We keep losing orders because we have no low-profile waterproof metal servo. The people asking are drone builders working throttles and flaps, and makers of small deck equipment for boats. They buy through our dealers, about 1,500 a year, and expect it to drop in where an ordinary servo sits. So it goes into a 41 × 20.5 mm panel cut-out, on four M4 screws spaced 49 × 10 mm, with the output 10.3 mm off the middle of that pattern along its length. The output is the usual 25-tooth, 5.9 mm spline with an M3 centre screw. Behind the panel there's 24 mm of depth plus room for the lead to bend. In front the shaft may stand up 14 mm. Keep it within 60 mm overall length and 65 g.

It runs on 12 V and talks RS485; the host can spare 3 A. I need 1.77 N·m at stall for half a second or so, 0.5 N·m held continuously, 60° in 0.13 s without load, and ±90° of travel. Customers fit 20 mm horns, with the rod pulling sideways about 2 mm below the shaft's tip. It must know its angle at power-up, without homing. It has to be IP67, live in salt air and work from −30 to +60 °C. Dealers should be able to open it, change the case and shaft seals and close it again with hand tools.

We have our own mills, lathes, grinders and a gear hobber that goes down to module 0.3, plus an electronics bench. Around us are sheet-metal shops, die casters, plastic and rubber moulders, metal injection moulders, heat treaters, anodisers, board assemblers and the usual catalogue houses.

**Design reasoning**

**What the numbers ask for**

On a 20 mm horn, 1.77 N·m is a side pull of 1.77 / 0.020 = 88 N, close to the shaft's tip. That load sizes the output bearings. The speed of 60° in 0.13 s is about 460°/s, or 77 rpm. The cut-out leaves room for a body of 40.4 × 20 mm, with 0.3 mm free at each end and 0.25 mm at each side. With side walls and seals taken off, the gears get a room 16.5 mm wide.

**A short motor standing up**

A bought brushless motor of 16 × 9 mm gives 10.5 mN·m stalled at 2.4 A and runs at 25,000 rpm. Standing upright, it takes 9 mm of height. Lying down it would take 16 mm. The servo reaches 21.5 mm behind the panel, so 7 mm more would break the 24 mm limit, and the drive would also need a bevel stage.

The motor stands at one end and the output at the other, with the gears in a flat room above the motor. All axes lie on the case's centreline.

**Four stages, folded onto three axes**

The stages are 8:47, 12:43, 10:45 and 13:39, together 284:1. This gives 25,000 / 284 × 6 = 528°/s. Without losses the motor would give 10.5 mN·m × 284 = 2.98 N·m, so 1.77 N·m needs 59% efficiency.

Three stages would need about 6.6:1 each. In this room that means an 8-tooth pinion of module 0.3 against a 53-tooth wheel. Such a pinion has a 2 mm root circle, so it can't run on a 2 mm pin, yet the last one would take over 220 N.

The first three stages have module 0.3 and 55 teeth in each pair, so all three share a centre distance of 8.25 mm. The first and third gears can then run on one fixed pin, and the second turns directly above the motor. The last stage has module 0.4 and a centre distance of 10.4 mm.

The tooth load at the output is 1.77 / 0.0078 = 227 N. One stage earlier it is about 95 N with losses. Face widths of 3.5 and 2.0 mm bring both to about 160 MPa of load over width times module. The first two wheels carry far less and are 0.8 and 1.0 mm wide. Every pinion has positive profile shift, which avoids undercut at 8 to 13 teeth. Its wheel has the same shift negative, so the centre distance stays.

**Holding a gear above the motor**

A fixed pin for the second gear can't start from the deck, because the motor shaft is there. Hanging the gear from the cover alone would leave it on one short bearing. So a hollow tower stands over the motor pinion with a bronze bush in its top, and the second wheel is a bell that turns round it with 0.25 mm clearance. A window in the tower lets the first wheel reach the motor pinion.

The second pinion has its own 2 mm journals, one in the tower and one in a bush of the top cover. The upper journal takes about 73 N at stall, or some 35 MPa.

On the centre pin the two mesh forces of the third gear add up to about 325 N. Over 5.75 mm of a 2.03 mm bore that is 28 MPa at stall, when the gear stands still, and about 9 MPa at the rated torque.

**Steel for the gears**

The second and third wheels and all three gear pinions are 16MnCr5, case-hardened. The motor pinion and first wheel see under 9 N and stay in 42CrMo4 without further hardening. All are turned and hobbed, which suits 1,500 a year without forming dies.

On the first, second and third pinion the teeth continue as a shortened stub that keys into a broached hole in the wheel it carries. The second and third are pressed. The first is bonded, since a press could close its running bore through a wall of only 0.5 mm.

**The output shaft and its side pull**

Shaft and output gear are one piece. The spline stands in salt air, so it is stainless 420, hardened through for the teeth. At the spline's root, 5.3 mm across with the M3 thread inside, 1.77 N·m gives about 67 MPa in torsion.

The lower ball bearing is 4 × 9 × 4 mm, shielded to keep grease off the board. The upper is 6 × 10 × 2.5 mm, since its bore has to pass the 5.9 mm spline. Their middles are 12.25 mm apart. The horn puts 88 × 17 / 12.25 = 122 N on the upper one and the gear mesh up to 129 N more, so about 250 N. Its static rating is 218 N, a safety of about 0.9. At the rated torque of 0.55 N·m it is 2.8. Handbooks allow 0.5 for slow turning, but not under shocks. The rod's shocks have to be worked out, so this stays open; a larger bearing would widen the boss.

**Keeping water out**

The case is three pieces of 6061, milled from flat bar and anodised. Die casting would need dies for three pieces at this volume, and the bearing seats and glands would still be machined.

A flat gasket would depend on four small corner screws pressing evenly along a 40 mm side. Instead, each cover fits over a lip with a 0.8 mm O-ring round it. The radial gap is 0.58 mm, so the squeeze is 27% however tight the screws are. All eight case screws stand outside the rings. The price is a thin wall beside each gland: 0.65 mm at the long sides, 0.55 mm at the bottom cover's ends, and less at the chamfered mouth.

A 6 × 1 mm O-ring of low-temperature NBR seals the shaft above the upper bearing. Its squeeze is 17% nominally, but I estimate 4% at the worst tolerances. That is too little in the cold, so the tolerances of gland, shaft and cord must be narrowed.

**Where the lead leaves**

With 0.3 mm free at each end of the cut-out, a lead or gland on an end wall wouldn't pass the panel. The lead therefore leaves through the underside, in a boss 2 mm high, with a silicone grommet round it. Inside, its end is potted in an oval brass ferrule so that water can't creep along the cores. The cover's pocket stops twist, the grommet's seat stops a pull and a pedestal of the middle case stops a push.

**One board for everything**

One oval board lies under motor and shaft and carries the controller, the motor's three-phase bridge and the RS485 transceiver. Controller and transceiver aren't in the model yet. A magnet on the shaft's inner end faces a 14-bit absolute encoder chip across 1.0 mm, and a second chip reads the rotor. The motor's five pins are soldered straight into the board, so the only cable is the lead, in a keyed plug. A soft pad takes the bridge's heat into the bottom cover.

At stall the winding turns 12 × 2.4 = 29 W into heat, so the controller cuts back after a second. At 0.55 N·m the loss is 29 × (0.55 / 1.77)² = 2.8 W.

**Putting it together and opening it again**

The middle case carries everything.

1. The lower bearing goes in. The first gear slides under the tower, and the centre pin is pressed through it into the deck.
2. The motor comes up from below and is screwed to the deck from above.
3. The second gear, output shaft and third gear follow, then the upper bearing, shaft seal and top cover.
4. The board is screwed on from below and the motor soldered.
5. The bottom cover slides up along the lead.

A dealer reaches the case and shaft seals by undoing four socket screws a side. Changing the motor needs a soldering iron.

**Check against the brief**

- Cut-out, screw pattern, output position and spline: met, with 40.4 × 20 mm, 49 × 10 mm, 10.3 mm and 25 teeth on 5.9 mm.
- Depth behind the panel: met, 21.5 of 24 mm to the grommet's end. Height in front: met, 11.9 of 14 mm. Length: met, 54 of 60 mm.
- Mass: about 58 g estimated against 65 g; to be weighed.
- 1.77 N·m at stall: to be tested, above all with cold grease and with a winding at +60 °C, which needs 69% efficiency. The current limit is set on each servo.
- 0.5 N·m continuous: rated 0.55 N·m by estimate; to be tested for heat.
- 60° in 0.13 s: 0.114 s by calculation; to be tested.
- ±90°: met, limited in software. There is no hard stop.
- 12 V, 3 A: met at 20 °C, about 2.5 A at peak. That is also the lead plug's full rating. At −30 °C the winding alone could draw 3.0 A, so the current limit must act at once, not after a second.
- Angle at power-up: met, by an absolute encoder on the output itself. RS485: not shown until its parts are laid out on the board.
- 20 mm horn: to be tested at stall, since the upper bearing's static safety is below 1.
- IP67, salt air, −30 to +60 °C: to be tested. The shaft seal's smallest squeeze is the weak spot. Stainless 420 and the A2 screws can pit in salt, so their grade or treatment has to be settled.
- Seals changed with hand tools: met for the case seals as long as the lead has no connector on its free end, since the bottom cover and its ring come off over that end. To be tested for the shaft seal: if the upper bearing comes off with the top cover, it shuts the ring in. Its fit must be looser in the cover than on the shaft.
- 1,500 a year: the processes suit it; not costed.

Flank stress at stall is high, an estimated 1,960 MPa in the third mesh against some 1,500 MPa for endless life, so gear life under repeated stalls needs a sum and a test. If it is short, the 2.0 mm face must widen. There is no brake, and the host must fuse the supply.

design.py (build123d, millimetres) builds the pieces and their assembly, and ends with product, the parts list, where each made piece names the folder of its shop programs. Its other words: bodies: what moves as one, the first standing still; joins: how the copies of a body hold; joints: a tree, each at 0 in the pose drawn; flexible: thin and springy; couples: gears, screws, belts and cables; cables: drawn only; order: each copy with the way it comes from, and how far; show: about six seconds of the product at work; stands: false if it is held, hung or bolted down; mounted: what a wall, door or bench holds; in_place: wound, tied or threaded where it sits; yearly: how many are made in a year; spec: the ratings, loads, sizes and flows of such a product; drives: what moves each axis; tools: tool points with their payload; tolerances: datums, sizes and fits that matter, by piece. Part 1 of 2:

FILE: design.py
"""Low-profile sealed brushless servo: 12 V, 1.77 N m, 284:1, RS485.

Case coordinates: x along the case, y across it, z from the underside toward the shaft tip.
"""
import math

from build123d import *


# ---- Case, outside
CASE_L, CASE_W, CORNER_R = 40.4, 20, 1.5
LOWER_SEAM, UPPER_SEAM, TOP = 4.5, 18.5, 24.3
TOP_CHAMFER, BOTTOM_CHAMFER, EDGE_BREAK, ROOT_R = 0.5, 0.15, 0.1, 0.3
EARS_L, EAR_T, EAR_R = 54, 2.3, 2
MOUNT_X, MOUNT_Y, MOUNT_D, MOUNT_SLOT = 49, 10, 4.2, 2.8  # standard servo mounting, 49 x 10
BOSS_D, BOSS_TOP, SHAFT_HOLE_D = 11.8, 26.5, 6.2
OUTPUT_X = -10.3
SCREW_X, SCREW_Y, SINK_D, SINK_DEPTH = 35.6, 15.4, 3.5, 1.65
BOTTOM_SINK_D, BOTTOM_SINK = 3.3, 1.6
EAR_TOP = UPPER_SEAM + EAR_T

# ---- Screws, all M1.6
THREAD_D, THREAD_PITCH, CORE_D, CLEAR_D = 1.6, 0.35, 1.25, 1.8
CASE_SCREW_L, MOTOR_SCREW_L, BOARD_SCREW_L = 8, 3, 4
PAN_HEAD, LOW_HEAD = (3.2, 1.3), (2.8, 0.8)  # ISO 7045, and JCIS 10-70 type 3: diameter, height
TOP_TAP, BOTTOM_TAP, BOARD_TAP, DRILL_PAST = 4.6, 5.9, 3.8, 0.7  # tapped depths
TAP_MOUTH_D = 1.9

# ---- Case joints: a lip locates each cover and carries its O-ring; radii about the two ends of an oval
OVAL_SPAN = -2 * OUTPUT_X
POCKET_R, LIP_R, PILOT_R, GLAND_R = 8.25, 8.77, 8.8, 9.35
UPPER_LIP_H, LOWER_LIP_H, GLAND_H, PILOT_DEPTH = 1.8, 1.6, 1.2, 2.0
CASE_CORD = 0.8  # squeezed 27%; the thinnest cord keeps 14% with the cover off centre, and the thickest fills 86% of the gland
LEAD_IN, SMALL_LEAD_IN, GLAND_LEAD_IN, PIN_LEAD_IN = 0.3, 0.15, 0.2, 0.1

# ---- Gear train: (module, teeth, profile shift); 47/8 x 43/12 x 45/10 x 39/13 = 284
FINE, COARSE, PRESSURE_ANGLE = 0.3, 0.4, 20  # the finest module that is hobbed here
MOTOR_SHIFT, FINE_SHIFT, COARSE_SHIFT = 0.55, 0.45, 0.4
MOTOR_PINION, FIRST_WHEEL = (FINE, 8, MOTOR_SHIFT), (FINE, 47, -MOTOR_SHIFT)
FIRST_PINION, SECOND_WHEEL = (FINE, 12, FINE_SHIFT), (FINE, 43, -FINE_SHIFT)
SECOND_PINION, THIRD_WHEEL = (FINE, 10, FINE_SHIFT), (FINE, 45, -FINE_SHIFT)
THIRD_PINION, OUTPUT_WHEEL = (COARSE, 13, COARSE_SHIFT), (COARSE, 39, -COARSE_SHIFT)
THINNING, TOPPING = 0.015, 0.15  # off each tooth for backlash, mm; off a pinion's tips, modules
PRESS, STUB_PRESS, BOND = 0.02, 0.01, 0.03  # interference of round press fits and of hardened teeth in a wheel; play of bonded fits
FIRST_STUB_D, SECOND_STUB_D, THIRD_STUB_D = 3.9, 3.3, 5.6  # shortened teeth that key a pinion into its wheel
FIRST_PILOT_D, SECOND_PILOT_D, THIRD_PILOT_D = 3.35, 2.75, 4.8  # drilled in the wheels before broaching
CENTRE_X = OUTPUT_X + COARSE * (THIRD_PINION[1] + OUTPUT_WHEEL[1]) / 2
MOTOR_X = CENTRE_X + FINE * (MOTOR_PINION[1] + FIRST_WHEEL[1]) / 2

# ---- Gear stack, from the deck up: the first and third gear run on a fixed pin, the second on its own journals
DECK_UNDER, DECK = 12.2, 13.6
FIRST_W, SECOND_W, THIRD_W, OUTPUT_W = 0.8, 1.0, 2.0, 3.5  # face widths
GEAR_GAP, END_PLAY = 0.3, 0.15  # between gears that pass each other; float of each shaft
MOTOR_PINION_L, MOTOR_PINION_Z = 1.6, 13.3
PIN_D, RUN_D = 2, 2.03  # the ground centre pin and journals, and the reamed bores that run on them
CENTRE_PIN_L, CENTRE_PIN_Z, PIN_FOOT_L, PIN_FOOT_LEAD_IN = 11.4, 12.25, 1.25, 0.2  # its foot, pressed into the deck, is known by the larger lead-in
BUSH_D, BUSH_L, BUSH_FLANGE_D, BUSH_FLANGE_T = 4, 1.2, 5, 0.3
BUSH_PRESS = 0.03  # interference of a bush in its seat
BELL_D, BELL_BORE, BELL_WEB = 8.5, 6.9, 1.4
FIRST_COLLAR_D, SECOND_COLLAR_D, THIRD_COLLAR_D = 3, 2.4, 4  # the pinions' thrust collars, within the roots of their teeth
COLLAR_T, FOOT_T, JOURNAL_L = 0.15, 0.2, 1.4  # a collar; the one on which the first gear stands; the second pinion's journals
TOWER_D, WINDOW_D = 6.4, 14.9
FIRST_Z = DECK + FOOT_T
SECOND_Z = FIRST_Z + FIRST_W + GEAR_GAP
OUTPUT_Z = SECOND_Z + SECOND_W + GEAR_GAP  # the third pinion's teeth start here too
BELL_TOP = OUTPUT_Z + OUTPUT_W
THIRD_Z = BELL_TOP + GEAR_GAP
STUB_Z = BELL_TOP - BELL_WEB
FIRST_PINION_L, SECOND_PINION_L, THIRD_PINION_L = OUTPUT_Z - COLLAR_T - FIRST_Z, THIRD_Z + THIRD_W - STUB_Z, THIRD_Z + THIRD_W - OUTPUT_Z
TOWER_TOP, WINDOW_H = STUB_Z - COLLAR_T - BUSH_FLANGE_T, SECOND_Z - DECK
RECESS_TOP = THIRD_Z + THIRD_W + COLLAR_T + END_PLAY + BUSH_FLANGE_T
ROOF, RECESS_D, RECESS_SLOT = 20.9, 14.4, 6.5

# ---- Output shaft, its bearings and its seal
SPLINE_D, SPLINE_ROOT_D, SPLINE_TEETH, TIP, TIP_CHAMFER = 5.9, 5.3, 25, 30.4, 0.35  # 25T servo spline, 90 degree grooves
HORN_THREAD_D, HORN_PITCH, HORN_MOUTH_D = 3, 0.5, 3.5  # M3 horn screw
HORN_TAP, HORN_DRILL = 4.5, 5.5
# MR106, open, passes the spline and is the largest that the boss holds. It takes 77 N at the rated torque and 247 N at the worst stall: static safety 2.8 and 0.9, where 0.5 is the least
UPPER_BEARING, LOWER_BEARING = (6, 10, 2.5), (4, 9, 4)  # the lower is a 684ZZ, which keeps the gears' grease off the board: bore, outside, width
BALL_SHARE, BALLS = 0.29, 11  # a ball's diameter, of outside less bore
BEARING_CLEAR, BEARING_SINK = 0.25, 0.2  # the upper bearing above the third wheel at the top of its float, and the lower one below the deck
UPPER_SHOULDER_D, LOWER_SHOULDER_D, DECK_HOLE_D = 6.6, 4.8, 7.8
SHAFT_END, LAND_TOP, SPLINE_END = 9.3, 26.0, 26.45
SEAL_CORD, SEAL_GLAND_D, SEAL_GLAND_TOP = 1, 7.65, 26.2  # the ring passes the spline freely, is not stretched, and is squeezed 17% in a gland that is open below
UPPER_BEARING_Z, LOWER_SEAT_TOP = THIRD_Z + THIRD_W + END_PLAY + BEARING_CLEAR, DECK - BEARING_SINK  # the shaft's two shoulders
UPPER_SEAT_TOP, LOWER_BEARING_Z = UPPER_BEARING_Z + UPPER_BEARING[2] + END_PLAY, LOWER_SEAT_TOP - LOWER_BEARING[2]  # those of the case

# ---- Encoder magnets
MAGNET_D, MAGNET_T, MAGNET_Z, MAGNET_PLAY = 3, 2, 4.6, 0.05
HOLDER_D = 3.9
SPIGOT_D, SPIGOT_L, SPIGOT_REAM, SPIGOT_DRILL, SPIGOT_CORE_D = 2.5, 2.5, 2.8, 3.4, 2.4
ROTOR_MAGNET_D, ROTOR_MAGNET_T, ROTOR_MAGNET_Z = 4, 1, 4.2

# ---- Motor and the rooms under the deck
MOTOR_D, MOTOR_L, MOTOR_POCKET_D = 16, 9, 16.2
MOTOR_SHAFT_D, MOTOR_SHAFT_L, MOTOR_KNURL_D, MOTOR_PILOT_D, MOTOR_PILOT_H = 1, 2.8, 1.05, 3.98, 0.8
MOTOR_SCREW_PITCH, MOTOR_SCREW_OFFSET, MOTOR_TAP, MOTOR_SINK = 10.5, 1, 2.6, 0.4  # the screws stand off the middle, so that the motor fits one way only
MOTOR_RECESS_D, MOTOR_RECESS_H = 6.5, 2.2
TERMINAL_COUNT, TERMINAL_PITCH, TERMINAL_Y = 5, 1.6, 6  # pins that are soldered through the board: three phases and the winding's thermistor
TERMINAL_D, TERMINAL_L, TERMINAL_HOLE_D = 0.5, 1.8, 0.7
ROTOR_D, ROTOR_L, ROTOR_Z, AIR_GAP = 7.6, 4.2, -5.7, 0.2
CAVITY_END_X, CAVITY_TOP, CAVITY_R = -1.2, 8.7, 2.6
PEDESTAL_X, PEDESTAL_Y = -12.4, -2.4  # corner of the pedestal on which the lead's ferrule butts
PASSAGE_X, PASSAGE_W = -4.5, 7  # room for the anvil when the centre pin is pressed in

# ---- Board and what stands on it
BOARD_R, BOARD_T, FILM_T, FILM_HOLE_D, FILM_SLOT_W = 8.6, 0.8, 0.1, 7, 1.4
BOARD_SCREW_X, BOARD_SCREW_PITCH = 0.8, 13
ENCODER_SIZE, DRIVER_SIZE = (3, 3, 0.8), (5, 5, 0.9)
DRIVER_X, DRIVER_Y, PAD_T = -4.6, 1.6, 0.4
SOCKET_X, SUPPLY_Y, WAYS = -4.9, -4.2, 4
WAY_PITCH, SOCKET_FRONT, SOCKET_BACK, SOCKET_H, SOCKET_WALL, SOCKET_FLOOR, PLUG_H = 1.2, -2.5, 2, 1.4, 0.6, 0.3, 1.25  # Pico-EZmate
FLOOR, LEDGE = 0.8, 1.9
LOWER_LIP_END = LOWER_SEAM - LOWER_LIP_H
BOARD_TOP = LOWER_LIP_END - FILM_T
BOARD_Z = BOARD_TOP - BOARD_T

# ---- Lead: it leaves by the underside, since both end walls are plain. Its end is potted in an oval ferrule, which is keyed in the bottom cover and shut in between grommet and pedestal
CABLE_D, WIRE_D, CORE_PITCH, CABLE_X, CABLE_Y = 3, 0.7, 1, -11.3, -4.9  # four thin-walled cores of 26 AWG
FERRULE_SPAN, FERRULE_R, FERRULE_FLOOR, WELL_R = 1.6, 2.5, 0.3, 2
CABLE_SINK_R, NOTCH_R, CABLE_BOSS_R = 2.55, 2.65, 3.3  # about the two ends of the ferrule: its pocket, the board's notch and the boss
CABLE_BOSS_H, CABLE_BORE, CABLE_SINK_Z = 2, 4.3, -1.2
GROMMET_D, GROMMET_FLANGE_D, GROMMET_FLANGE_T, GROMMET_SQUEEZE, GROMMET_NOSE_D, GROMMET_NOSE_L = 4.6, 4.8, 0.6, 0.1, 3.8, 1
LEAD_END, JACKET_END, POTTING_TOP = -3.5, 0.8, 2.2
FERRULE_Z = CABLE_SINK_Z + GROMMET_FLANGE_T - GROMMET_SQUEEZE
FERRULE_H, NOTCH_W, NOTCH_Y = LOWER_LIP_END - FERRULE_Z, FERRULE_SPAN + 2 * NOTCH_R, CABLE_Y + NOTCH_R

VOLTS, RANGE, STALL_NM, RATED_NM, SPEED, HORN_R = 12, 90, 1.77, 0.55, 520, 20
ON_Z = (Align.CENTER, Align.CENTER, Align.MIN)
CASE_SCREWS = [(sx * SCREW_X / 2, sy * SCREW_Y / 2) for sx in (-1, 1) for sy in (-1, 1)]
MOTOR_SCREWS = [(MOTOR_X + MOTOR_SCREW_OFFSET, s * MOTOR_SCREW_PITCH / 2) for s in (-1, 1)]
BOARD_SCREWS = [(BOARD_SCREW_X, s * BOARD_SCREW_PITCH / 2) for s in (-1, 1)]
TERMINALS = [(MOTOR_X + (k - (TERMINAL_COUNT - 1) / 2) * TERMINAL_PITCH, TERMINAL_Y) for k in range(TERMINAL_COUNT)]


# ---- Helpers
def turned(*profile):
    """A body of revolution about z, from (diameter, z) corners."""
    with BuildPart() as body:
        with BuildSketch(Plane.XZ):
            Polygon(*[(d / 2, z) for d, z in profile], align=None)
        revolve(axis=Axis.Z)
    return body.part


def oval(radius, span=OVAL_SPAN):
    with BuildSketch() as outline:
        SlotCenterToCenter(span, 2 * radius)
    return outline.sketch


def gland_mouth(joint_face):
    """The edges over which an O-ring enters a cover."""
    return joint_face.inner_wires().sort_by(SortBy.LENGTH)[-1].edges()


def point_length(drill):
    return drill / 2 / math.tan(math.radians(59))


def tapped_hole(mouth, way, depth):
    """The room of a blind M1.6 thread that starts at height mouth and runs up (1) or down (-1)."""
    drilled = depth + DRILL_PAST
    corners = [(0, 0), (TAP_MOUTH_D, 0), (THREAD_D, (TAP_MOUTH_D - THREAD_D) / 2), (THREAD_D, depth), (CORE_D, depth), (CORE_D, drilled), (0, drilled + point_length(CORE_D))]
    return turned(*[(d, mouth + way * z) for d, z in corners])


def tip_diameter(gear):
    module, teeth, shift = gear
    return round(module * (teeth + 2 + 2 * shift - 2 * TOPPING * (shift > 0)), 2)


def flank(gear, thinning, out_to, steps=4):
    """(radius, half angle of the tooth) along an involute flank, from the root circle outward."""
    module, teeth, shift = gear
    angle, pitch = math.radians(PRESSURE_ANGLE), module * teeth / 2
    base, root = pitch * math.cos(angle), pitch - module * (1.25 - shift)
    involute = lambda a: math.tan(a) - a
    at_base = (module * (math.pi / 2 + 2 * shift * math.tan(angle)) - thinning) / (2 * pitch) + involute(angle)
    start = max(base, root)
    radii = [start + (out_to - start) * (k / steps) ** 1.5 for k in range(steps + 1)]
    points = [(r, at_base - involute(math.acos(min(1, base / r)))) for r in radii]
    return ([(root, at_base)] if root < base - 0.02 else []) + points


def toothed(gear, diameter=None, thinning=THINNING):
    """A spur gear's outline, with a tooth on +x."""
    teeth, outside = gear[1], (diameter or tip_diameter(gear)) / 2
    side = [(r * math.cos(math.pi / teeth - half), r * math.sin(math.pi / teeth - half)) for r, half in flank(gear, thinning, outside + 0.02)]
    other = [(x, -y) for x, y in side]
    with BuildSketch() as gap:
        with BuildLine():
            Spline(side[-5:])
            Spline(other[-5:])
            Polyline(*side[-5::-1], *other[:-4])
            Polyline(side[-1], (outside + 0.3, 0), other[-1])
        make_face()
    with BuildSketch() as outline:
        Circle(outside)
        with PolarLocations(0, teeth, start_angle=180 / teeth):
            add(gap.sketch, mode=Mode.SUBTRACT)
    return outline.sketch


def serration(pinion, stub_d, pilot_d, tight=STUB_PRESS):
    """The broached hole of a wheel: its pinion's stub, smaller by tight on the tips and across each tooth."""
    with BuildSketch() as hole:
        add(toothed(pinion, stub_d - 2 * tight, THINNING + tight))
        Circle(pilot_d / 2)
    return hole.sketch


def wheel(gear, width, hole):
    with BuildPart() as disc:
        with BuildSketch():
            add(toothed(gear))
            add(hole, mode=Mode.SUBTRACT)
        extrude(amount=width)
    return disc.part


def pinion(gear, length, blank):
    """Teeth hobbed along the whole length of a turned blank."""
    with BuildPart() as cut:
        extrude(toothed(gear), amount=length)
        add(turned(*blank), mode=Mode.INTERSECT)
    return cut.part


# ---- Case
def make_top_cover():
    with BuildPart() as outline:  # the ears with their open mounting holes and broken edges, and the body's width between them
        with BuildSketch(Plane.XY.offset(UPPER_SEAM)):
            RectangleRounded(EARS_L, CASE_W, EAR_R)
            with GridLocations(MOUNT_X, MOUNT_Y, 2, 2):
                Circle(MOUNT_D / 2, mode=Mode.SUBTRACT)
            with GridLocations(EARS_L, MOUNT_Y, 2, 2):
                Rectangle(EARS_L - MOUNT_X, MOUNT_SLOT, mode=Mode.SUBTRACT)
        extrude(amount=EAR_T)
        chamfer(outline.edges().filter_by(Axis.Z, reverse=True), EDGE_BREAK)
        with Locations((0, 0, EAR_TOP - EDGE_BREAK)):
            Box(CASE_L + 2 * ROOT_R, CASE_W, TOP - UPPER_SEAM, align=ON_Z)
    with BuildPart() as cover:
        with BuildSketch(Plane.XY.offset(UPPER_SEAM)):
            Rectangle(EARS_L + 2, CASE_W + 2)
        extrude(amount=EAR_T)
        with BuildSketch(Plane.XY.offset(EAR_TOP)):
            RectangleRounded(CASE_L, CASE_W, CORNER_R)
        extrude(amount=TOP - EAR_TOP)
        fillet(cover.faces().filter_by(Plane.XY).group_by(Axis.Z)[1][0].inner_wires()[0].edges(), ROOT_R)
        chamfer(cover.edges().group_by(Axis.Z)[-1], TOP_CHAMFER)
        add(outline.part, mode=Mode.INTERSECT)
        with Locations((OUTPUT_X, 0, TOP)):
            Cylinder(BOSS_D / 2, BOSS_TOP - TOP, align=ON_Z)
        rims = cover.edges().filter_by(GeomType.CIRCLE).filter_by(lambda e: abs(e.radius - BOSS_D / 2) < 1e-6).sort_by(Axis.Z)
        fillet(rims[0], ROOT_R)
        chamfer(cover.edges().sort_by(Axis.Z)[-1], TOP_CHAMFER)
        with Locations(Plane.XY.offset(TOP)), Locations(*CASE_SCREWS):
            CounterBoreHole(CLEAR_D / 2, SINK_D / 2, SINK_DEPTH)
        for radius, top in ((GLAND_R, UPPER_SEAM + GLAND_H), (PILOT_R, UPPER_SEAM + PILOT_DEPTH), (POCKET_R, ROOF)):  # gland, pilot and gear room
            extrude(Plane.XY.offset(UPPER_SEAM) * oval(radius), amount=top - UPPER_SEAM, mode=Mode.SUBTRACT)
        chamfer(gland_mouth(cover.faces().sort_by(Axis.Z)[0]), GLAND_LEAD_IN)
        with BuildSketch(Plane.XY.offset(ROOF)):  # recess for the third wheel and second pinion
            with Locations((CENTRE_X, 0)):
                Circle(RECESS_D / 2)
            SlotCenterPoint(((CENTRE_X + MOTOR_X) / 2, 0), (MOTOR_X, 0), RECESS_SLOT)
        extrude(amount=RECESS_TOP - ROOF, mode=Mode.SUBTRACT)
        with Locations((CENTRE_X, 0, RECESS_TOP), (MOTOR_X, 0, RECESS_TOP)):  # bush seats
            add(turned((0, 0), (BUSH_D + 2 * SMALL_LEAD_IN, 0), (BUSH_D, SMALL_LEAD_IN), (BUSH_D, BUSH_L), (0, BUSH_L)), mode=Mode.SUBTRACT)
        seat = UPPER_BEARING[1]
        with Locations((OUTPUT_X, 0)):  # bearing seat, and the gland of the shaft's O-ring, whose mouth clears the inner ring
            add(turned((0, ROOF), (seat + 2 * LEAD_IN, ROOF), (seat, ROOF + LEAD_IN), (seat, UPPER_SEAT_TOP), (SEAL_GLAND_D + 2 * GLAND_LEAD_IN, UPPER_SEAT_TOP),
                       (SEAL_GLAND_D, UPPER_SEAT_TOP + GLAND_LEAD_IN), (SEAL_GLAND_D, SEAL_GLAND_TOP), (SHAFT_HOLE_D, SEAL_GLAND_TOP), (SHAFT_HOLE_D, BOSS_TOP), (0, BOSS_TOP)), mode=Mode.SUBTRACT)
    return cover.part


def make_middle_case():
    lip_top = UPPER_SEAM + UPPER_LIP_H
    with BuildPart() as case:
        with BuildSketch(Plane.XY.offset(LOWER_SEAM)):
            RectangleRounded(CASE_L, CASE_W, CORNER_R)
        extrude(amount=UPPER_SEAM - LOWER_SEAM)
        chamfer(case.edges().filter_by(Axis.Z, reverse=True), EDGE_BREAK)
        extrude(Plane.XY.offset(LOWER_LIP_END) * oval(LIP_R), amount=lip_top - LOWER_LIP_END)  # both lips
        chamfer(case.edges().group_by(Axis.Z)[0] + case.edges().group_by(Axis.Z)[-1], SMALL_LEAD_IN)
        extrude(Plane.XY.offset(DECK) * oval(POCKET_R), amount=lip_top - DECK, mode=Mode.SUBTRACT)  # gear room
        with Locations((MOTOR_X, 0, DECK)):  # tower over the motor pinion
            Cylinder(TOWER_D / 2, TOWER_TOP - DECK, align=ON_Z)
        with Locations((CENTRE_X, 0, DECK)):  # window through which the first wheel meshes
            Cylinder(WINDOW_D / 2, WINDOW_H, align=ON_Z, mode=Mode.SUBTRACT)
        with BuildSketch(Plane.XY.offset(LOWER_LIP_END)) as room:  # room above the board, which leaves the ferrule's pedestal standing
            with Locations((OUTPUT_X, 0)):
                Circle(POCKET_R)
            split(bisect_by=Plane.XZ.offset(-PEDESTAL_Y), keep=Keep.BOTTOM)
            with Locations((PEDESTAL_X, 0)):
                RectangleRounded(CAVITY_END_X - PEDESTAL_X, 2 * POCKET_R, CAVITY_R, align=(Align.MIN, Align.CENTER))
            fillet(room.vertices().filter_by_position(Axis.Y, PEDESTAL_Y - 0.01, PEDESTAL_Y + 0.01), CAVITY_R)
        extrude(amount=CAVITY_TOP - LOWER_LIP_END, mode=Mode.SUBTRACT)
        with BuildSketch(Plane.XY.offset(LOWER_LIP_END)):  # motor pocket, and the room under the centre pin
            with Locations((MOTOR_X, 0)):
                Circle(MOTOR_POCKET_D / 2)
            with Locations(((PASSAGE_X + MOTOR_X) / 2, 0)):
                RectangleRounded(MOTOR_X - PASSAGE_X, PASSAGE_W, CAVITY_R)
        extrude(amount=DECK_UNDER - LOWER_LIP_END, mode=Mode.SUBTRACT)
        with Locations((MOTOR_X, 0)):  # one bore for the motor's pilot and the tower bush
            add(turned((0, DECK_UNDER), (BUSH_D, DECK_UNDER), (BUSH_D, TOWER_TOP - SMALL_LEAD_IN), (BUSH_D + 2 * SMALL_LEAD_IN, TOWER_TOP), (0, TOWER_TOP)), mode=Mode.SUBTRACT)
        with Locations((CENTRE_X, 0)):  # press fit of the centre pin
            add(turned((0, DECK_UNDER), (PIN_D, DECK_UNDER), (PIN_D, DECK - PIN_LEAD_IN), (PIN_D + 2 * PIN_LEAD_IN, DECK), (0, DECK)), mode=Mode.SUBTRACT)
        seat = LOWER_BEARING[1]
        with Locations((OUTPUT_X, 0)):  # lower bearing seat
            add(turned((0, CAVITY_TOP), (DECK_HOLE_D, CAVITY_TOP), (DECK_HOLE_D, LOWER_BEARING_Z), (seat, LOWER_BEARING_Z), (seat, DECK - LEAD_IN), (seat + 2 * LEAD_IN, DECK), (0, DECK)), mode=Mode.SUBTRACT)
        with Locations(*MOTOR_SCREWS):
            add(turned((0, DECK_UNDER), (CLEAR_D, DECK_UNDER), (CLEAR_D, DECK - MOTOR_SINK), (SINK_D, DECK - MOTOR_SINK), (SINK_D, DECK), (0, DECK)), mode=Mode.SUBTRACT)
        with Locations(*CASE_SCREWS):
            add(tapped_hole(UPPER_SEAM, -1, TOP_TAP), mode=Mode.SUBTRACT)
            add(tapped_hole(LOWER_SEAM, 1, BOTTOM_TAP), mode=Mode.SUBTRACT)
        with Locations(*BOARD_SCREWS):
            add(tapped_hole(LOWER_LIP_END, 1, BOARD_TAP), mode=Mode.SUBTRACT)
    return case.part


def make_bottom_cover():
    with BuildPart() as cover:
        with BuildSketch():
            RectangleRounded(CASE_L, CASE_W, CORNER_R)
        extrude(amount=LOWER_SEAM)
        chamfer(cover.edges().group_by(Axis.Z)[0], BOTTOM_CHAMFER)
        chamfer(cover.edges().group_by(Axis.Z)[-1], EDGE_BREAK)
        with BuildSketch(), Locations((CABLE_X, CABLE_Y)):  # cable boss
            add(oval(CABLE_BOSS_R, FERRULE_SPAN))
        extrude(amount=-CABLE_BOSS_H)
        chamfer(cover.edges().group_by(Axis.Z)[0], TOP_CHAMFER)
        for radius, floor in ((GLAND_R, LOWER_SEAM - GLAND_H), (PILOT_R, LEDGE), (POCKET_R, FLOOR)):  # gland, pilot and tray
            extrude(Plane.XY.offset(floor) * oval(radius), amount=LOWER_SEAM - floor, mode=Mode.SUBTRACT)
        chamfer(gland_mouth(cover.faces().sort_by(Axis.Z)[-1]), GLAND_LEAD_IN)
        with BuildSketch(Plane.XY.offset(FLOOR)), Locations((CABLE_X, CABLE_Y)):  # pocket that keys the ferrule
            add(oval(CABLE_SINK_R, FERRULE_SPAN))
        extrude(amount=CABLE_SINK_Z - FLOOR, mode=Mode.SUBTRACT)
        chamfer(cover.faces().filter_by(Plane.XY).filter_by_position(Axis.Z, FLOOR - 0.01, FLOOR + 0.01)[0].inner_wires()[0].edges(), LEAD_IN)
        with Locations((CABLE_X, CABLE_Y)):  # grommet seat
            add(turned((0, -CABLE_BOSS_H), (CABLE_BORE, -CABLE_BOSS_H), (CABLE_BORE, CABLE_SINK_Z - PIN_LEAD_IN), (CABLE_BORE + 2 * PIN_LEAD_IN, CABLE_SINK_Z), (0, CABLE_SINK_Z)), mode=Mode.SUBTRACT)
        with Locations(Plane.XY.rotated((180, 0, 0))), Locations(*CASE_SCREWS):
            CounterBoreHole(CLEAR_D / 2, BOTTOM_SINK_D / 2, BOTTOM_SINK)
    return cover.part


# ---- Output shaft
def make_output_shaft():
    lower, upper = LOWER_BEARING[0], UPPER_BEARING[0]
    core, depth = HORN_THREAD_D - HORN_PITCH, (SPLINE_D - SPLINE_ROOT_D) / 2
    with BuildPart() as groove:  # one 90 degree groove with its run-out
        with BuildSketch(Plane.XY.offset(SPLINE_END)):
            Polygon((SPLINE_ROOT_D / 2, 0), (SPLINE_D / 2 + depth, -2 * depth), (SPLINE_D / 2 + depth, 2 * depth), align=None)
        extrude(amount=TIP - SPLINE_END)
        with BuildSketch(Plane.XY.offset(SPLINE_END)):
            Polygon((SPLINE_ROOT_D / 2, 0), (SPLINE_D / 2 + depth, 0), (SPLINE_D / 2 + depth, 2 * depth), align=None)
        revolve(axis=Axis((0, 0, SPLINE_END), (-1, 0, 0)), revolution_arc=180)
    with BuildPart() as shaft:
        add(turned((0, SHAFT_END), (lower - 2 * SMALL_LEAD_IN, SHAFT_END), (lower, SHAFT_END + SMALL_LEAD_IN), (lower, LOWER_SEAT_TOP), (LOWER_SHOULDER_D, LOWER_SEAT_TOP), (LOWER_SHOULDER_D, OUTPUT_Z),
                   (UPPER_SHOULDER_D, OUTPUT_Z), (UPPER_SHOULDER_D, UPPER_BEARING_Z), (upper, UPPER_BEARING_Z), (upper, LAND_TOP), (SPLINE_D, LAND_TOP + SMALL_LEAD_IN),
                   (SPLINE_D, TIP - TIP_CHAMFER), (SPLINE_D - 2 * TIP_CHAMFER, TIP), (0, TIP)))
        with PolarLocations(0, SPLINE_TEETH):
            add(groove.part, mode=Mode.SUBTRACT)
        extrude(Plane.XY.offset(OUTPUT_Z) * toothed(OUTPUT_WHEEL), amount=OUTPUT_W)  # output gear
        add(turned((0, TIP), (HORN_MOUTH_D, TIP), (HORN_THREAD_D, TIP - (HORN_MOUTH_D - HORN_THREAD_D) / 2), (HORN_THREAD_D, TIP - HORN_TAP), (core, TIP - HORN_TAP),
                   (core, TIP - HORN_DRILL), (0, TIP - HORN_DRILL - point_length(core))), mode=Mode.SUBTRACT)
        add(turned((0, SHAFT_END), (SPIGOT_D + 2 * SMALL_LEAD_IN, SHAFT_END), (SPIGOT_D, SHAFT_END + SMALL_LEAD_IN), (SPIGOT_D, SHAFT_END + SPIGOT_REAM), (SPIGOT_CORE_D, SHAFT_END + SPIGOT_REAM),
                   (SPIGOT_CORE_D, SHAFT_END + SPIGOT_DRILL), (0, SHAFT_END + SPIGOT_DRILL + point_length(SPIGOT_CORE_D))), mode=Mode.SUBTRACT)  # seat of the magnet holder
    return shaft.part


def make_magnet_holder():  # slim enough to pass the lower bearing with the shaft
    stem, spigot = SHAFT_END - MAGNET_Z, SPIGOT_D - BOND
    with BuildPart() as holder:
        add(turned((0, 0), (HOLDER_D - 2 * SMALL_LEAD_IN, 0), (HOLDER_D, SMALL_LEAD_IN), (HOLDER_D, stem), (spigot, stem),
                   (spigot, stem + SPIGOT_L - LEAD_IN), (spigot - LEAD_IN, stem + SPIGOT_L), (0, stem + SPIGOT_L)))
        Cylinder((MAGNET_D + MAGNET_PLAY) / 2, MAGNET_T, align=ON_Z, mode=Mode.SUBTRACT)
    return holder.part


# ---- Gears
def make_motor_pinion():
    tip = tip_diameter(MOTOR_PINION)
    return pinion(MOTOR_PINION, MOTOR_PINION_L, [(MOTOR_SHAFT_D, 0), (tip + 1, 0), (tip + 1, MOTOR_PINION_L - 0.5 - SMALL_LEAD_IN), (tip - 2 * SMALL_LEAD_IN, MOTOR_PINION_L), (MOTOR_SHAFT_D, MOTOR_PINION_L)])


def make_first_wheel():  # bonded on its pinion, whose running bore a press would close
    return wheel(FIRST_WHEEL, FIRST_W, serration(FIRST_PINION, FIRST_STUB_D, FIRST_PILOT_D, -BOND / 2))


def running_bore(low, high):
    """The room of a gear's bore on the centre pin, with a lead-in at each end."""
    return turned((0, low), (RUN_D + 2 * PIN_LEAD_IN, low), (RUN_D, low + PIN_LEAD_IN), (RUN_D, high - PIN_LEAD_IN), (RUN_D + 2 * PIN_LEAD_IN, high), (0, high))


def make_first_pinion():
    over, low, high = tip_diameter(FIRST_PINION) + 1, -FOOT_T, FIRST_PINION_L + COLLAR_T
    with BuildPart() as hub:
        add(pinion(FIRST_PINION, FIRST_PINION_L, [(0, 0), (FIRST_STUB_D - 2 * SMALL_LEAD_IN, 0), (FIRST_STUB_D, SMALL_LEAD_IN), (FIRST_STUB_D, FIRST_W), (over, FIRST_W), (over, FIRST_PINION_L), (0, FIRST_PINION_L)]))
        with Locations((0, 0, low)):
            Cylinder(FIRST_COLLAR_D / 2, high - low, align=ON_Z)
        add(running_bore(low, high), mode=Mode.SUBTRACT)
    return hub.part


def make_second_wheel():  # a bell that stands over the tower
    height = BELL_TOP - SECOND_Z
    with BuildPart() as bell:
        extrude(toothed(SECOND_WHEEL), amount=SECOND_W)
        Cylinder(BELL_D / 2, height, align=ON_Z)
        chamfer(bell.edges().sort_by(Axis.Z)[-1], LEAD_IN)
        Cylinder(BELL_BORE / 2, height - BELL_WEB, align=ON_Z, mode=Mode.SUBTRACT)
        extrude(serration(SECOND_PINION, SECOND_STUB_D, SECOND_PILOT_D), amount=height, mode=Mode.SUBTRACT)
    return bell.part


def make_second_pinion():  # cut on its own pin
    over, low, high = tip_diameter(SECOND_PINION) + 1, -COLLAR_T, SECOND_PINION_L + COLLAR_T
    with BuildPart() as arbor:
        add(pinion(SECOND_PINION, SECOND_PINION_L, [(0, 0), (SECOND_STUB_D - 2 * SMALL_LEAD_IN, 0), (SECOND_STUB_D, SMALL_LEAD_IN), (SECOND_STUB_D, BELL_WEB), (over, BELL_WEB), (over, SECOND_PINION_L), (0, SECOND_PINION_L)]))
        add(turned((0, low - JOURNAL_L), (PIN_D - 2 * SMALL_LEAD_IN, low - JOURNAL_L), (PIN_D, low - JOURNAL_L + SMALL_LEAD_IN), (PIN_D, low), (SECOND_COLLAR_D, low),
                   (SECOND_COLLAR_D, high), (PIN_D, high), (PIN_D, high + JOURNAL_L - SMALL_LEAD_IN), (PIN_D - 2 * SMALL_LEAD_IN, high + JOURNAL_L), (0, high + JOURNAL_L)))
    return arbor.part


def make_third_wheel():
    return wheel(THIRD_WHEEL, THIRD_W, serration(THIRD_PINION, THIRD_STUB_D, THIRD_PILOT_D))


def make_third_pinion():  # bears on the centre pin over its whole length
    over, step, high = tip_diameter(THIRD_PINION) + 1, THIRD_PINION_L - THIRD_W, THIRD_PINION_L + COLLAR_T
    with BuildPart() as hub:
        add(pinion(THIRD_PINION, THIRD_PINION_L, [(0, 0), (over, 0), (over, step), (THIRD_STUB_D, step), (THIRD_STUB_D, THIRD_PINION_L - SMALL_LEAD_IN), (THIRD_STUB_D - 2 * SMALL_LEAD_IN, THIRD_PINION_L), (0, THIRD_PINION_L)]))
        Cylinder(THIRD_COLLAR_D / 2, high, align=ON_Z)
        add(running_bore(0, high), mode=Mode.SUBTRACT)
    return hub.part


def make_centre_pin():  # its top stands in a bush of the cover
    foot = PIN_D + PRESS
    return turned((0, 0), (foot - 2 * PIN_FOOT_LEAD_IN, 0), (foot, PIN_FOOT_LEAD_IN), (foot, PIN_FOOT_L), (PIN_D, PIN_FOOT_L),
                  (PIN_D, CENTRE_PIN_L - PIN_LEAD_IN), (PIN_D - 2 * PIN_LEAD_IN, CENTRE_PIN_L), (0, CENTRE_PIN_L))


def make_pin_bush():
    outside = BUSH_D + BUSH_PRESS
    return turned((RUN_D, BUSH_FLANGE_T - SMALL_LEAD_IN / 2), (RUN_D + SMALL_LEAD_IN, BUSH_FLANGE_T), (BUSH_FLANGE_D, BUSH_FLANGE_T), (BUSH_FLANGE_D, 0), (outside, 0),
                  (outside, SMALL_LEAD_IN - BUSH_L), (outside - 2 * SMALL_LEAD_IN, -BUSH_L), (RUN_D, -BUSH_L))


# ---- Board, film and the lead's end
def make_control_board():
    with BuildPart() as board:
        with BuildSketch():
            add(oval(BOARD_R))
            with Locations((CABLE_X, NOTCH_Y)):
                RectangleRounded(NOTCH_W, 2 * BOARD_R, NOTCH_R, align=(Align.CENTER, Align.MAX), mode=Mode.SUBTRACT)
            with Locations(*TERMINALS):
                Circle(TERMINAL_HOLE_D / 2, mode=Mode.SUBTRACT)
            with Locations(*BOARD_SCREWS):
                Circle(CLEAR_D / 2, mode=Mode.SUBTRACT)
        extrude(amount=BOARD_T)
    return board.part


def make_insulating_film():  # between the board and the case and motor
    with BuildPart() as film:
        with BuildSketch():
            add(oval(BOARD_R))
            split(bisect_by=Plane.YZ.offset(CAVITY_END_X), keep=Keep.TOP)
            with Locations((MOTOR_X, 0)):
                Circle(FILM_HOLE_D / 2, mode=Mode.SUBTRACT)
            SlotCenterPoint((MOTOR_X, TERMINAL_Y), TERMINALS[-1], FILM_SLOT_W, mode=Mode.SUBTRACT)
            with Locations(*BOARD_SCREWS):
                Circle(CLEAR_D / 2, mode=Mode.SUBTRACT)
        extrude(amount=FILM_T)
    return film.part


def make_grommet():  # sits on the lead, and is squeezed into the boss as the cover closes
    neck = -CABLE_BOSS_H - CABLE_SINK_Z
    return turned((CABLE_D, GROMMET_FLANGE_T), (GROMMET_FLANGE_D, GROMMET_FLANGE_T), (GROMMET_FLANGE_D, 0), (GROMMET_D, 0), (GROMMET_D, neck),
                  (GROMMET_NOSE_D, neck - GROMMET_NOSE_L), (CABLE_D, neck - GROMMET_NOSE_L))


def make_ferrule():  # a cup for the potting, oval so that it can't turn
    with BuildPart() as ferrule:
        extrude(oval(FERRULE_R, FERRULE_SPAN), amount=FERRULE_H)
        chamfer(ferrule.edges().group_by(Axis.Z)[0], EDGE_BREAK)
        extrude(Plane.XY.offset(FERRULE_FLOOR) * oval(WELL_R, FERRULE_SPAN), amount=FERRULE_H, mode=Mode.SUBTRACT)
        Hole(CABLE_D / 2)
    return ferrule.part


def core_path(k):
    """One core of the lead, from the end of the jacket to its way in the supply plug; it bends no tighter than three diameters."""
    dx, dy = ((1, -1), (-1, -1), (1, 1), (-1, 1))[k]
    start = Vector(CABLE_X + dx * CORE_PITCH / 2, CABLE_Y + dy * CORE_PITCH / 2, JACKET_END)
    end = Vector(SOCKET_X + SOCKET_FRONT, SUPPLY_Y + (k - (WAYS - 1) / 2) * WAY_PITCH, BOARD_TOP + SOCKET_FLOOR + PLUG_H / 2)
    with BuildLine() as path:
        Bezier(start, start + (0, 0, 0.7 * (end.Z - start.Z)), end - (0.65 * (end.X - start.X), 0, 0), end)
    return path.edge()


def make_potting():  # fills the ferrule over the jacket's end and round each core, so that no water creeps in along the lead
    floor = FERRULE_Z + FERRULE_FLOOR
    with BuildPart() as resin:
        with BuildSketch(Plane.XY.offset(floor)), Locations((CABLE_X, CABLE_Y)):
            add(oval(WELL_R, FERRULE_SPAN))
        extrude(amount=POTTING_TOP - floor)
        with Locations((CABLE_X, CABLE_Y, floor)):
            Cylinder(CABLE_D / 2, JACKET_END - floor, align=ON_Z, mode=Mode.SUBTRACT)
        for path in map(core_path, range(WAYS)):
            with BuildSketch(Plane(origin=path @ 0, z_dir=path % 0)):
                Circle(WIRE_D / 2)
            sweep(path=path, mode=Mode.SUBTRACT)
    return resin.part


# ---- Bought parts
def ring(outside, bore, height):
    with BuildPart() as body:
        Cylinder(outside / 2, height, align=ON_Z)
        Hole(bore / 2)
    return body.part


def make_motor_stator():  # can, windings, bearings and terminal pins; the front face is z = 0
    with BuildPart() as stator:
        add(turned((MOTOR_RECESS_D, -MOTOR_L), (MOTOR_D - 2 * LEAD_IN, -MOTOR_L), (MOTOR_D, LEAD_IN - MOTOR_L), (MOTOR_D, -LEAD_IN), (MOTOR_D - 2 * LEAD_IN, 0), (MOTOR_PILOT_D, 0),
                   (MOTOR_PILOT_D, MOTOR_PILOT_H - LEAD_IN), (MOTOR_PILOT_D - 2 * LEAD_IN, MOTOR_PILOT_H), (0, MOTOR_PILOT_H), (0, MOTOR_RECESS_H - MOTOR_L), (MOTOR_RECESS_D, MOTOR_RECESS_H - MOTOR_L)))
        Hole((MOTOR_SHAFT_D + 0.04) / 2)
        with Locations((0, 0, ROTOR_Z - AIR_GAP)):
            Cylinder(ROTOR_D / 2 + AIR_GAP, ROTOR_L + 2 * AIR_GAP, align=ON_Z, mode=Mode.SUBTRACT)
        with Locations((MOTOR_SCREW_OFFSET, 0)), GridLocations(0, MOTOR_SCREW_PITCH, 1, 2):
            Hole(THREAD_D / 2, MOTOR_TAP)
        with Locations((0, TERMINAL_Y, -MOTOR_L - TERMINAL_L)), GridLocations(TERMINAL_PITCH, 0, TERMINAL_COUNT, 1):
            Cylinder(TERMINAL_D / 2, TERMINAL_L, align=ON_Z)
    return stator.part


def make_motor_rotor():  # shaft, magnet drum and the sensor magnet on the rear end
    rear, knurl = ROTOR_MAGNET_Z - DECK_UNDER, MOTOR_PINION_Z - DECK_UNDER
    return turned((0, rear), (ROTOR_MAGNET_D, rear), (ROTOR_MAGNET_D, rear + ROTOR_MAGNET_T), (MOTOR_SHAFT_D, rear + ROTOR_MAGNET_T), (MOTOR_SHAFT_D, ROTOR_Z), (ROTOR_D, ROTOR_Z), (ROTOR_D, ROTOR_Z + ROTOR_L),
                  (MOTOR_SHAFT_D, ROTOR_Z + ROTOR_L), (MOTOR_SHAFT_D, knurl), (MOTOR_KNURL_D, knurl), (MOTOR_KNURL_D, MOTOR_SHAFT_L - SMALL_LEAD_IN), (MOTOR_SHAFT_D - 2 * SMALL_LEAD_IN, MOTOR_SHAFT_L), (0, MOTOR_SHAFT_L))


def make_bearing_ring(size, outer):
    bore, outside, width = size
    circle, ball = (bore + outside) / 4, (outside - bore) * BALL_SHARE
    inner_r, outer_r = (circle + ball / 3, outside / 2) if outer else (bore / 2, circle - ball / 3)
    with BuildPart() as race:
        with BuildSketch(Plane.XZ) as section:
            with Locations(((inner_r + outer_r) / 2, width / 2)):
                Rectangle(outer_r - inner_r, width)
            chamfer(section.vertices().group_by(Axis.X)[-1 if outer else 0], SMALL_LEAD_IN)
            with Locations((circle, width / 2)):
                Circle(ball / 2 + 0.01, mode=Mode.SUBTRACT)
        revolve(axis=Axis.Z)
    return race.part


def make_bearing_balls(size):  # balls in their cage
    bore, outside, width = size
    circle, ball = (bore + outside) / 4, (outside - bore) * BALL_SHARE
    with BuildPart() as balls:
        with Locations((0, 0, width / 2 - ball / 4)):
            add(ring(2 * circle + ball / 3, 2 * circle - ball / 3, ball / 2))
        with Locations((0, 0, width / 2)), PolarLocations(circle, BALLS):
            Sphere(ball / 2)
    return balls.part


def make_magnet():
    with BuildPart() as magnet:
        Cylinder(MAGNET_D / 2, MAGNET_T, align=ON_Z)
        chamfer(magnet.edges().filter_by(GeomType.CIRCLE), SMALL_LEAD_IN)
    return magnet.part


def make_shaft_seal():
    with BuildPart() as seal:
        Torus((UPPER_BEARING[0] + SEAL_GLAND_D) / 4, SEAL_CORD / 2)
    return seal.part


def make_case_seal():  # an O-ring stretched round a lip
    with BuildPart() as seal:
        path = oval((LIP_R + GLAND_R) / 2).wire()
        with BuildSketch(Plane(origin=path @ 0, z_dir=path % 0)):
            Circle(CASE_CORD / 2)
        sweep(path=path)
    return seal.part


def screw_shank(length):
    return turned((0, 0), (THREAD_D, 0), (THREAD_D, 0.19 - length), (THREAD_D - 0.38, -length), (0, -length))


def make_case_screw():  # ISO 4762
    with BuildPart() as screw:
        Cylinder(1.5, 1.6, align=ON_Z)
        chamfer(screw.edges().sort_by(Axis.Z)[-1], 0.12)
        with BuildSketch(Plane.XY.offset(1.6)):
            RegularPolygon(0.75, 6, major_radius=False)
        extrude(amount=-1.1, mode=Mode.SUBTRACT)
        add(screw_shank(CASE_SCREW_L))
    return screw.part


def make_pan_screw(head, length):
    diameter, height = head
    with BuildPart() as screw:
        Cylinder(diameter / 2, height, align=ON_Z)
        fillet(screw.edges().sort_by(Axis.Z)[-1], height / 2)
        with BuildSketch(Plane.XY.offset(height)):
            Rectangle(1.6, 0.4)
            Rectangle(0.4, 1.6)
        extrude(amount=-0.6 * height, mode=Mode.SUBTRACT)
        add(screw_shank(length))
    return screw.part


def make_block(size):  # a chip or a pad
    with BuildPart() as block:
        Box(*size, align=ON_Z)
    return block.part


def plug_outline(ways, tight=0):
    """A low crimp plug seen from above, with its key; the wires leave toward -x."""
    width = (ways + 0.5) * WAY_PITCH
    with BuildSketch() as outline:
        with Locations((SOCKET_FRONT, 0)):
            Rectangle(SOCKET_BACK - SOCKET_FRONT - SOCKET_WALL, width - SOCKET_WALL, align=(Align.MIN, Align.CENTER))
        with Locations((0.4, 0)):
            Rectangle(2, width + tight)
        with Locations((SOCKET_FRONT + 1, width / 2 - SOCKET_WALL / 2)):
            Rectangle(0.6, SOCKET_WALL)
    return outline.sketch


def make_socket(ways):
    with BuildPart() as socket:
        with Locations(((SOCKET_FRONT + SOCKET_BACK) / 2, 0)):
            Box(SOCKET_BACK - SOCKET_FRONT, (ways + 0.5) * WAY_PITCH + 2 * SOCKET_WALL, SOCKET_H, align=ON_Z)
        extrude(Plane.XY.offset(SOCKET_FLOOR) * plug_outline(ways), amount=SOCKET_H, mode=Mode.SUBTRACT)
    return socket.part


def make_plug(ways):
    with BuildPart() as plug:
        extrude(plug_outline(ways, 2 * PRESS), amount=PLUG_H)
    return plug.part


# ---- Placing
def meshed(gear, turn, toward, mate):
    """The angle at which mate meshes with gear, which is turned by turn and has mate in the direction toward."""
    return toward + 180 - (180 - gear[1] * (toward - turn)) / mate[1]


THIRD_TURN = meshed(OUTPUT_WHEEL, 0, 0, THIRD_PINION)
SECOND_TURN = meshed(THIRD_WHEEL, THIRD_TURN, 0, SECOND_PINION)
FIRST_TURN = meshed(SECOND_WHEEL, SECOND_TURN, 180, FIRST_PINION)
MOTOR_TURN = meshed(FIRST_WHEEL, FIRST_TURN, 0, MOTOR_PINION)


def place(x=0, y=0, z=0, turn=0, flip=False):
    return Location((0, 0, CASE_W / 2), (90, 0, 0)) * Location((x, y, z), (180 * flip, 0, turn))


def at(x, y, z):
    return [x, -z, y + CASE_W / 2]


def way(x, y, z):
    return [x, -z, y]

UP, DOWN = way(0, 0, 1), way(0, 0, -1)

if __name__ == "__main__":
    pin_bush, case_seal, case_screw = make_pin_bush(), make_case_seal(), make_case_screw()
    motor_screw, board_screw, encoder = make_pan_screw(PAN_HEAD, MOTOR_SCREW_L), make_pan_screw(LOW_HEAD, BOARD_SCREW_L), make_block(ENCODER_SIZE)
    assembly = Compound(children=[
        place() * make_middle_case(),  # Middle case-1
        place() * make_top_cover(),  # Top cover-1
        place() * make_bottom_cover(),  # Bottom cover-1
        *[place(x, y, TOP - SINK_DEPTH, 15) * case_screw for x, y in CASE_SCREWS],  # Case screw
        *[place(x, y, BOTTOM_SINK, flip=True) * case_screw for x, y in CASE_SCREWS],  # Case screw
        place(z=UPPER_SEAM + GLAND_H / 2) * case_seal,  # Case O-ring-1
        place(z=LOWER_SEAM - GLAND_H / 2) * case_seal,  # Case O-ring-2
        place(OUTPUT_X) * make_output_shaft(),  # Output shaft-1
        place(OUTPUT_X, 0, UPPER_BEARING_Z) * make_bearing_ring(UPPER_BEARING, True),  # Upper bearing outer ring-1
        place(OUTPUT_X, 0, UPPER_BEARING_Z) * make_bearing_ring(UPPER_BEARING, False),  # Upper bearing inner ring-1
        place(OUTPUT_X, 0, UPPER_BEARING_Z) * make_bearing_balls(UPPER_BEARING),  # Upper bearing balls-1
        place(OUTPUT_X, 0, LOWER_BEARING_Z) * make_bearing_ring(LOWER_BEARING, True),  # Lower bearing outer ring-1
        place(OUTPUT_X, 0, LOWER_BEARING_Z) * make_bearing_ring(LOWER_BEARING, False),  # Lower bearing inner ring-1
        place(OUTPUT_X, 0, LOWER_BEARING_Z) * make_bearing_balls(LOWER_BEARING),  # Lower bearing balls-1
        place(OUTPUT_X, 0, (UPPER_SEAT_TOP + SEAL_GLAND_TOP) / 2) * make_shaft_seal(),  # Shaft O-ring-1
        place(OUTPUT_X, 0, MAGNET_Z) * make_magnet_holder(),  # Magnet holder-1
        place(OUTPUT_X, 0, MAGNET_Z) * make_magnet(),  # Encoder magnet-1
        place(CENTRE_X, 0, RECESS_TOP, flip=True) * pin_bush,  # Pin bush-1
        place(MOTOR_X, 0, RECESS_TOP, flip=True) * pin_bush,  # Pin bush-2
        place(MOTOR_X, 0, TOWER_TOP) * pin_bush,  # Pin bush-3
        place(CENTRE_X, 0, CENTRE_PIN_Z) * make_centre_pin(),  # Centre pin-1
        place(CENTRE_X, 0, FIRST_Z, FIRST_TURN) * make_first_wheel(),  # First wheel-1
        place(CENTRE_X, 0, FIRST_Z, FIRST_TURN) * make_first_pinion(),  # First pinion-1
        place(MOTOR_X, 0, SECOND_Z, SECOND_TURN) * make_second_wheel(),  # Second wheel-1
        place(MOTOR_X, 0, STUB_Z, SECOND_TURN) * make_second_pinion(),  # Second pinion-1
        place(CENTRE_X, 0, THIRD_Z, THIRD_TURN) * make_third_wheel(),  # Third wheel-1
        place(CENTRE_X, 0, OUTPUT_Z, THIRD_TURN) * make_third_pinion(),  # Third pinion-1
        place(MOTOR_X, 0, DECK_UNDER) * make_motor_stator(),  # Motor stator-1
        place(MOTOR_X, 0, DECK_UNDER) * make_motor_rotor(),  # Motor rotor-1
        place(MOTOR_X, 0, MOTOR_PINION_Z, MOTOR_TURN) * make_motor_pinion(),  # Motor pinion-1
        *[place(x, y, DECK - MOTOR_SINK) * motor_screw for x, y in MOTOR_SCREWS],  # Motor screw
        place(z=BOARD_Z) * make_control_board(),  # Control board-1
        place(z=BOARD_TOP) * make_insulating_film(),  # Insulating film-1
        *[place(x, y, BOARD_Z, flip=True) * board_screw for x, y in BOARD_SCREWS],  # Board screw
        place(OUTPUT_X, 0, BOARD_TOP) * encoder,  # Encoder chip-1
        place(MOTOR_X, 0, BOARD_TOP) * encoder,  # Encoder chip-2
        place(DRIVER_X, DRIVER_Y, BOARD_Z, flip=True) * make_block(DRIVER_SIZE),  # Driver chip-1
        place(DRIVER_X, DRIVER_Y, FLOOR) * make_block((*DRIVER_SIZE[:2], PAD_T)),  # Thermal pad-1
        place(SOCKET_X, SUPPLY_Y, BOARD_TOP) * make_socket(WAYS),  # Supply socket-1
        place(SOCKET_X, SUPPLY_Y, BOARD_TOP + SOCKET_FLOOR) * make_plug(WAYS),  # Supply plug-1
        place(CABLE_X, CABLE_Y, CABLE_SINK_Z) * make_grommet(),  # Grommet-1
        place(CABLE_X, CABLE_Y, FERRULE_Z) * make_ferrule(),  # Cable ferrule-1
        place() * make_potting(),  # Potting-1
    ])


def made(folder, material, finish):
    return {"folder": folder, "material": material, "finish": finish}


def bought(name, material, finish, grams, **more):
    return {"bought": name, "material": material, "finish": finish, "grams": grams, **more}


def put(copies, side, travel=15):
    return {"put": copies.split(", "), "from": side, "travel": travel}


def first(copies):
    return {"put": copies.split(", ")}


def hinge(name, body, x, z, **more):
    return {"name": name, "type": "hinge", "on": "case", "moves": body, "at": at(x, 0, z), "axis": UP, **more}


def supply_wire(k, colour):
    path = core_path(k)
    return {"d": WIRE_D, "finish": colour, "through": [["case", at(*path @ share), way(*path % share)] for share in (0, 0.3, 0.6, 1)]}


ALUMINIUM, GEAR_STEEL, TOUGH_STEEL, ANODISED = "aluminium 6061-T6", "case-hardening steel 16MnCr5", "alloy steel 42CrMo4", "#1e2022 anodised aluminium"
SHAFT_STEEL, PIN_STEEL, BRASS, BRONZE = "stainless steel 420", "bearing steel 100Cr6", "brass C360", "phosphor bronze"
MOTOR = "brushless servo motor 16 x 9, 12 V, 2.4 A and 10.5 mN m stalled, 25000 rpm, knurled shaft 1, rear sensor magnet, solder pins, 10k thermistor in the winding"
UPPER_NAME, LOWER_NAME = "ball bearing MR106 open, 6 x 10 x 2.5", "ball bearing 684ZZ, 4 x 9 x 4"
TOP_SCREWS, BOTTOM_SCREWS = (", ".join(f"Case screw-{k}" for k in numbers) for numbers in (range(1, 5), range(5, 9)))

product = {
    "name": "Low-profile waterproof brushless servo",
    "yearly": 1500,
    "pieces": {
        "Top cover": made("top_cover", ALUMINIUM, ANODISED),
        "Middle case": made("middle_case", ALUMINIUM, ANODISED),
        "Bottom cover": made("bottom_cover", ALUMINIUM, ANODISED),
        "Output shaft": made("output_shaft", SHAFT_STEEL, "stainless steel"),
        "Motor pinion": made("motor_pinion", TOUGH_STEEL, "steel"),
        "First wheel": made("first_wheel", TOUGH_STEEL, "steel"),
        "First pinion": made("first_pinion", GEAR_STEEL, "steel"),
        "Second wheel": made("second_wheel", GEAR_STEEL, "steel"),
        "Second pinion": made("second_pinion", GEAR_STEEL, "steel"),
        "Third wheel": made("third_wheel", GEAR_STEEL, "steel"),
        "Third pinion": made("third_pinion", GEAR_STEEL, "steel"),
        "Centre pin": made("centre_pin", PIN_STEEL, "ground steel"),
        "Pin bush": made("pin_bush", BRONZE, "bronze"),
        "Magnet holder": made("magnet_holder", BRASS, "brass"),
        "Grommet": made("grommet", "silicone", "black rubber"),
        "Cable ferrule": made("cable_ferrule", BRASS, "brass"),
        "Control board": made("control_board", "FR4", "green"),
        "Insulating film": {**made("insulating_film", "PET", "#c8801e plastic"), "flexible": True},
        "Motor stator": bought(MOTOR, "steel and copper", "nickel", 8.6, threads=[
            {"male": False, "d": THREAD_D, "pitch": THREAD_PITCH, "from": [MOTOR_SCREW_OFFSET, y, 0], "to": [MOTOR_SCREW_OFFSET, y, -MOTOR_TAP]} for _, y in MOTOR_SCREWS]),
        "Motor rotor": bought(MOTOR, "steel and neodymium", "steel", 1.6),  # the knurl is drawn plain, at its crests
        "Upper bearing outer ring": bought(UPPER_NAME, "bearing steel", "ground steel", 0.3),
        "Upper bearing inner ring": bought(UPPER_NAME, "bearing steel", "ground steel", 0.2),
        "Upper bearing balls": bought(UPPER_NAME, "bearing steel", "steel", 0.08),
        "Lower bearing outer ring": bought(LOWER_NAME, "bearing steel", "ground steel", 0.55),  # its two shields are left out
        "Lower bearing inner ring": bought(LOWER_NAME, "bearing steel", "ground steel", 0.33),
        "Lower bearing balls": bought(LOWER_NAME, "bearing steel", "steel", 0.12),
        "Encoder magnet": bought("neodymium disc magnet 3 x 2, magnetised across its diameter", "neodymium", "nickel", 0.11),
        "Shaft O-ring": bought("O-ring 6 x 1, low-temperature NBR 70", "rubber NBR", "black rubber", 0.02),
        "Case O-ring": bought("O-ring 30 x 0.8, silicone", "silicone", "black rubber", 0.06),
        "Case screw": {"bought": f"ISO4762 M1.6x{CASE_SCREW_L}", "material": "stainless steel A2", "finish": "stainless steel"},
        "Motor screw": {"bought": f"ISO7045 M1.6x{MOTOR_SCREW_L}", "material": "stainless steel A2", "finish": "stainless steel"},
        "Board screw": bought(f"precision screw with low pan head, JCIS 10-70 type 3, M1.6 x {BOARD_SCREW_L}", "stainless steel A2", "stainless steel", 0.08, threads=[
            {"male": True, "d": THREAD_D, "pitch": THREAD_PITCH, "from": [0, 0, 0], "to": [0, 0, -BOARD_SCREW_L]}]),
        "Encoder chip": bought("magnetic angle encoder chip MT6701QT, 14 bit, 3.3 V", "epoxy", "black plastic", 0.02),
        "Driver chip": bought("three-phase bridge driver chip MP6536DU, 5 to 26 V, 5.5 A peak", "epoxy", "black plastic", 0.07),
        "Thermal pad": bought("thermal pad 5 x 5 x 0.4, silicone, self-adhesive", "silicone", "#7fa6c9 rubber", 0.03),
        "Supply socket": bought("board socket Pico-EZmate, 4 ways, 2.5 A", "LCP and bronze", "black plastic", 0.05),
        "Supply plug": bought("keyed crimp plug Pico-EZmate, 4 ways, 2.5 A", "PA66 and bronze", "white plastic", 0.04),
        "Potting": bought("two-part epoxy potting resin", "epoxy", "black plastic", 0.04),
    },
    "bodies": {
        "case": ["Middle case-1"],
        "output": ["Output shaft-1", "Magnet holder-1", "Encoder magnet-1", "Upper bearing inner ring-1", "Lower bearing inner ring-1"],
        "third gear": ["Third wheel-1", "Third pinion-1"],
        "second gear": ["Second wheel-1", "Second pinion-1"],
        "first gear": ["First wheel-1", "First pinion-1"],
        "rotor": ["Motor rotor-1", "Motor pinion-1"],
    },
    "joins": [  # the bearings are push fits, shut in between the shoulders of case and shaft
        ["First pinion-1", "First wheel-1", "glue"], ["Second pinion-1", "Second wheel-1", "press"], ["Third pinion-1", "Third wheel-1", "press"],
        ["Motor pinion-1", "Motor rotor-1", "press"],
        ["Pin bush-1", "Top cover-1", "press"], ["Pin bush-2", "Top cover-1", "press"], ["Pin bush-3", "Middle case-1", "press"], ["Centre pin-1", "Middle case-1", "press"],
        ["Magnet holder-1", "Output shaft-1", "glue"], ["Encoder magnet-1", "Magnet holder-1", "glue"],
        *[[part, "Control board-1", "solder"] for part in ("Encoder chip-1", "Encoder chip-2", "Driver chip-1", "Supply socket-1", "Motor stator-1")],
        ["Supply plug-1", "Supply socket-1", "press"],  # a friction lock that a finger opens
        ["Thermal pad-1", "Bottom cover-1", "glue"], ["Potting-1", "Cable ferrule-1", "glue"],
    ],
    "joints": [
        hinge("output", "output", OUTPUT_X, UPPER_BEARING_Z, range=[-RANGE, RANGE]),
        hinge("third gear", "third gear", CENTRE_X, THIRD_Z),
        hinge("second gear", "second gear", MOTOR_X, STUB_Z),
        hinge("first gear", "first gear", CENTRE_X, FIRST_Z + FIRST_W),
        hinge("rotor", "rotor", MOTOR_X, DECK_UNDER),
    ],
    "couples": [
        {"follows": "third gear", "drive": "output", "ratio": -OUTPUT_WHEEL[1] / THIRD_PINION[1], "between": ["Third pinion-1", "Output shaft-1"]},
        {"follows": "second gear", "drive": "third gear", "ratio": -THIRD_WHEEL[1] / SECOND_PINION[1], "between": ["Second pinion-1", "Third wheel-1"]},
        {"follows": "first gear", "drive": "second gear", "ratio": -SECOND_WHEEL[1] / FIRST_PINION[1], "between": ["First pinion-1", "Second wheel-1"]},
        {"follows": "rotor", "drive": "first gear", "ratio": -FIRST_WHEEL[1] / MOTOR_PINION[1], "between": ["Motor pinion-1", "First wheel-1"]},
    ],
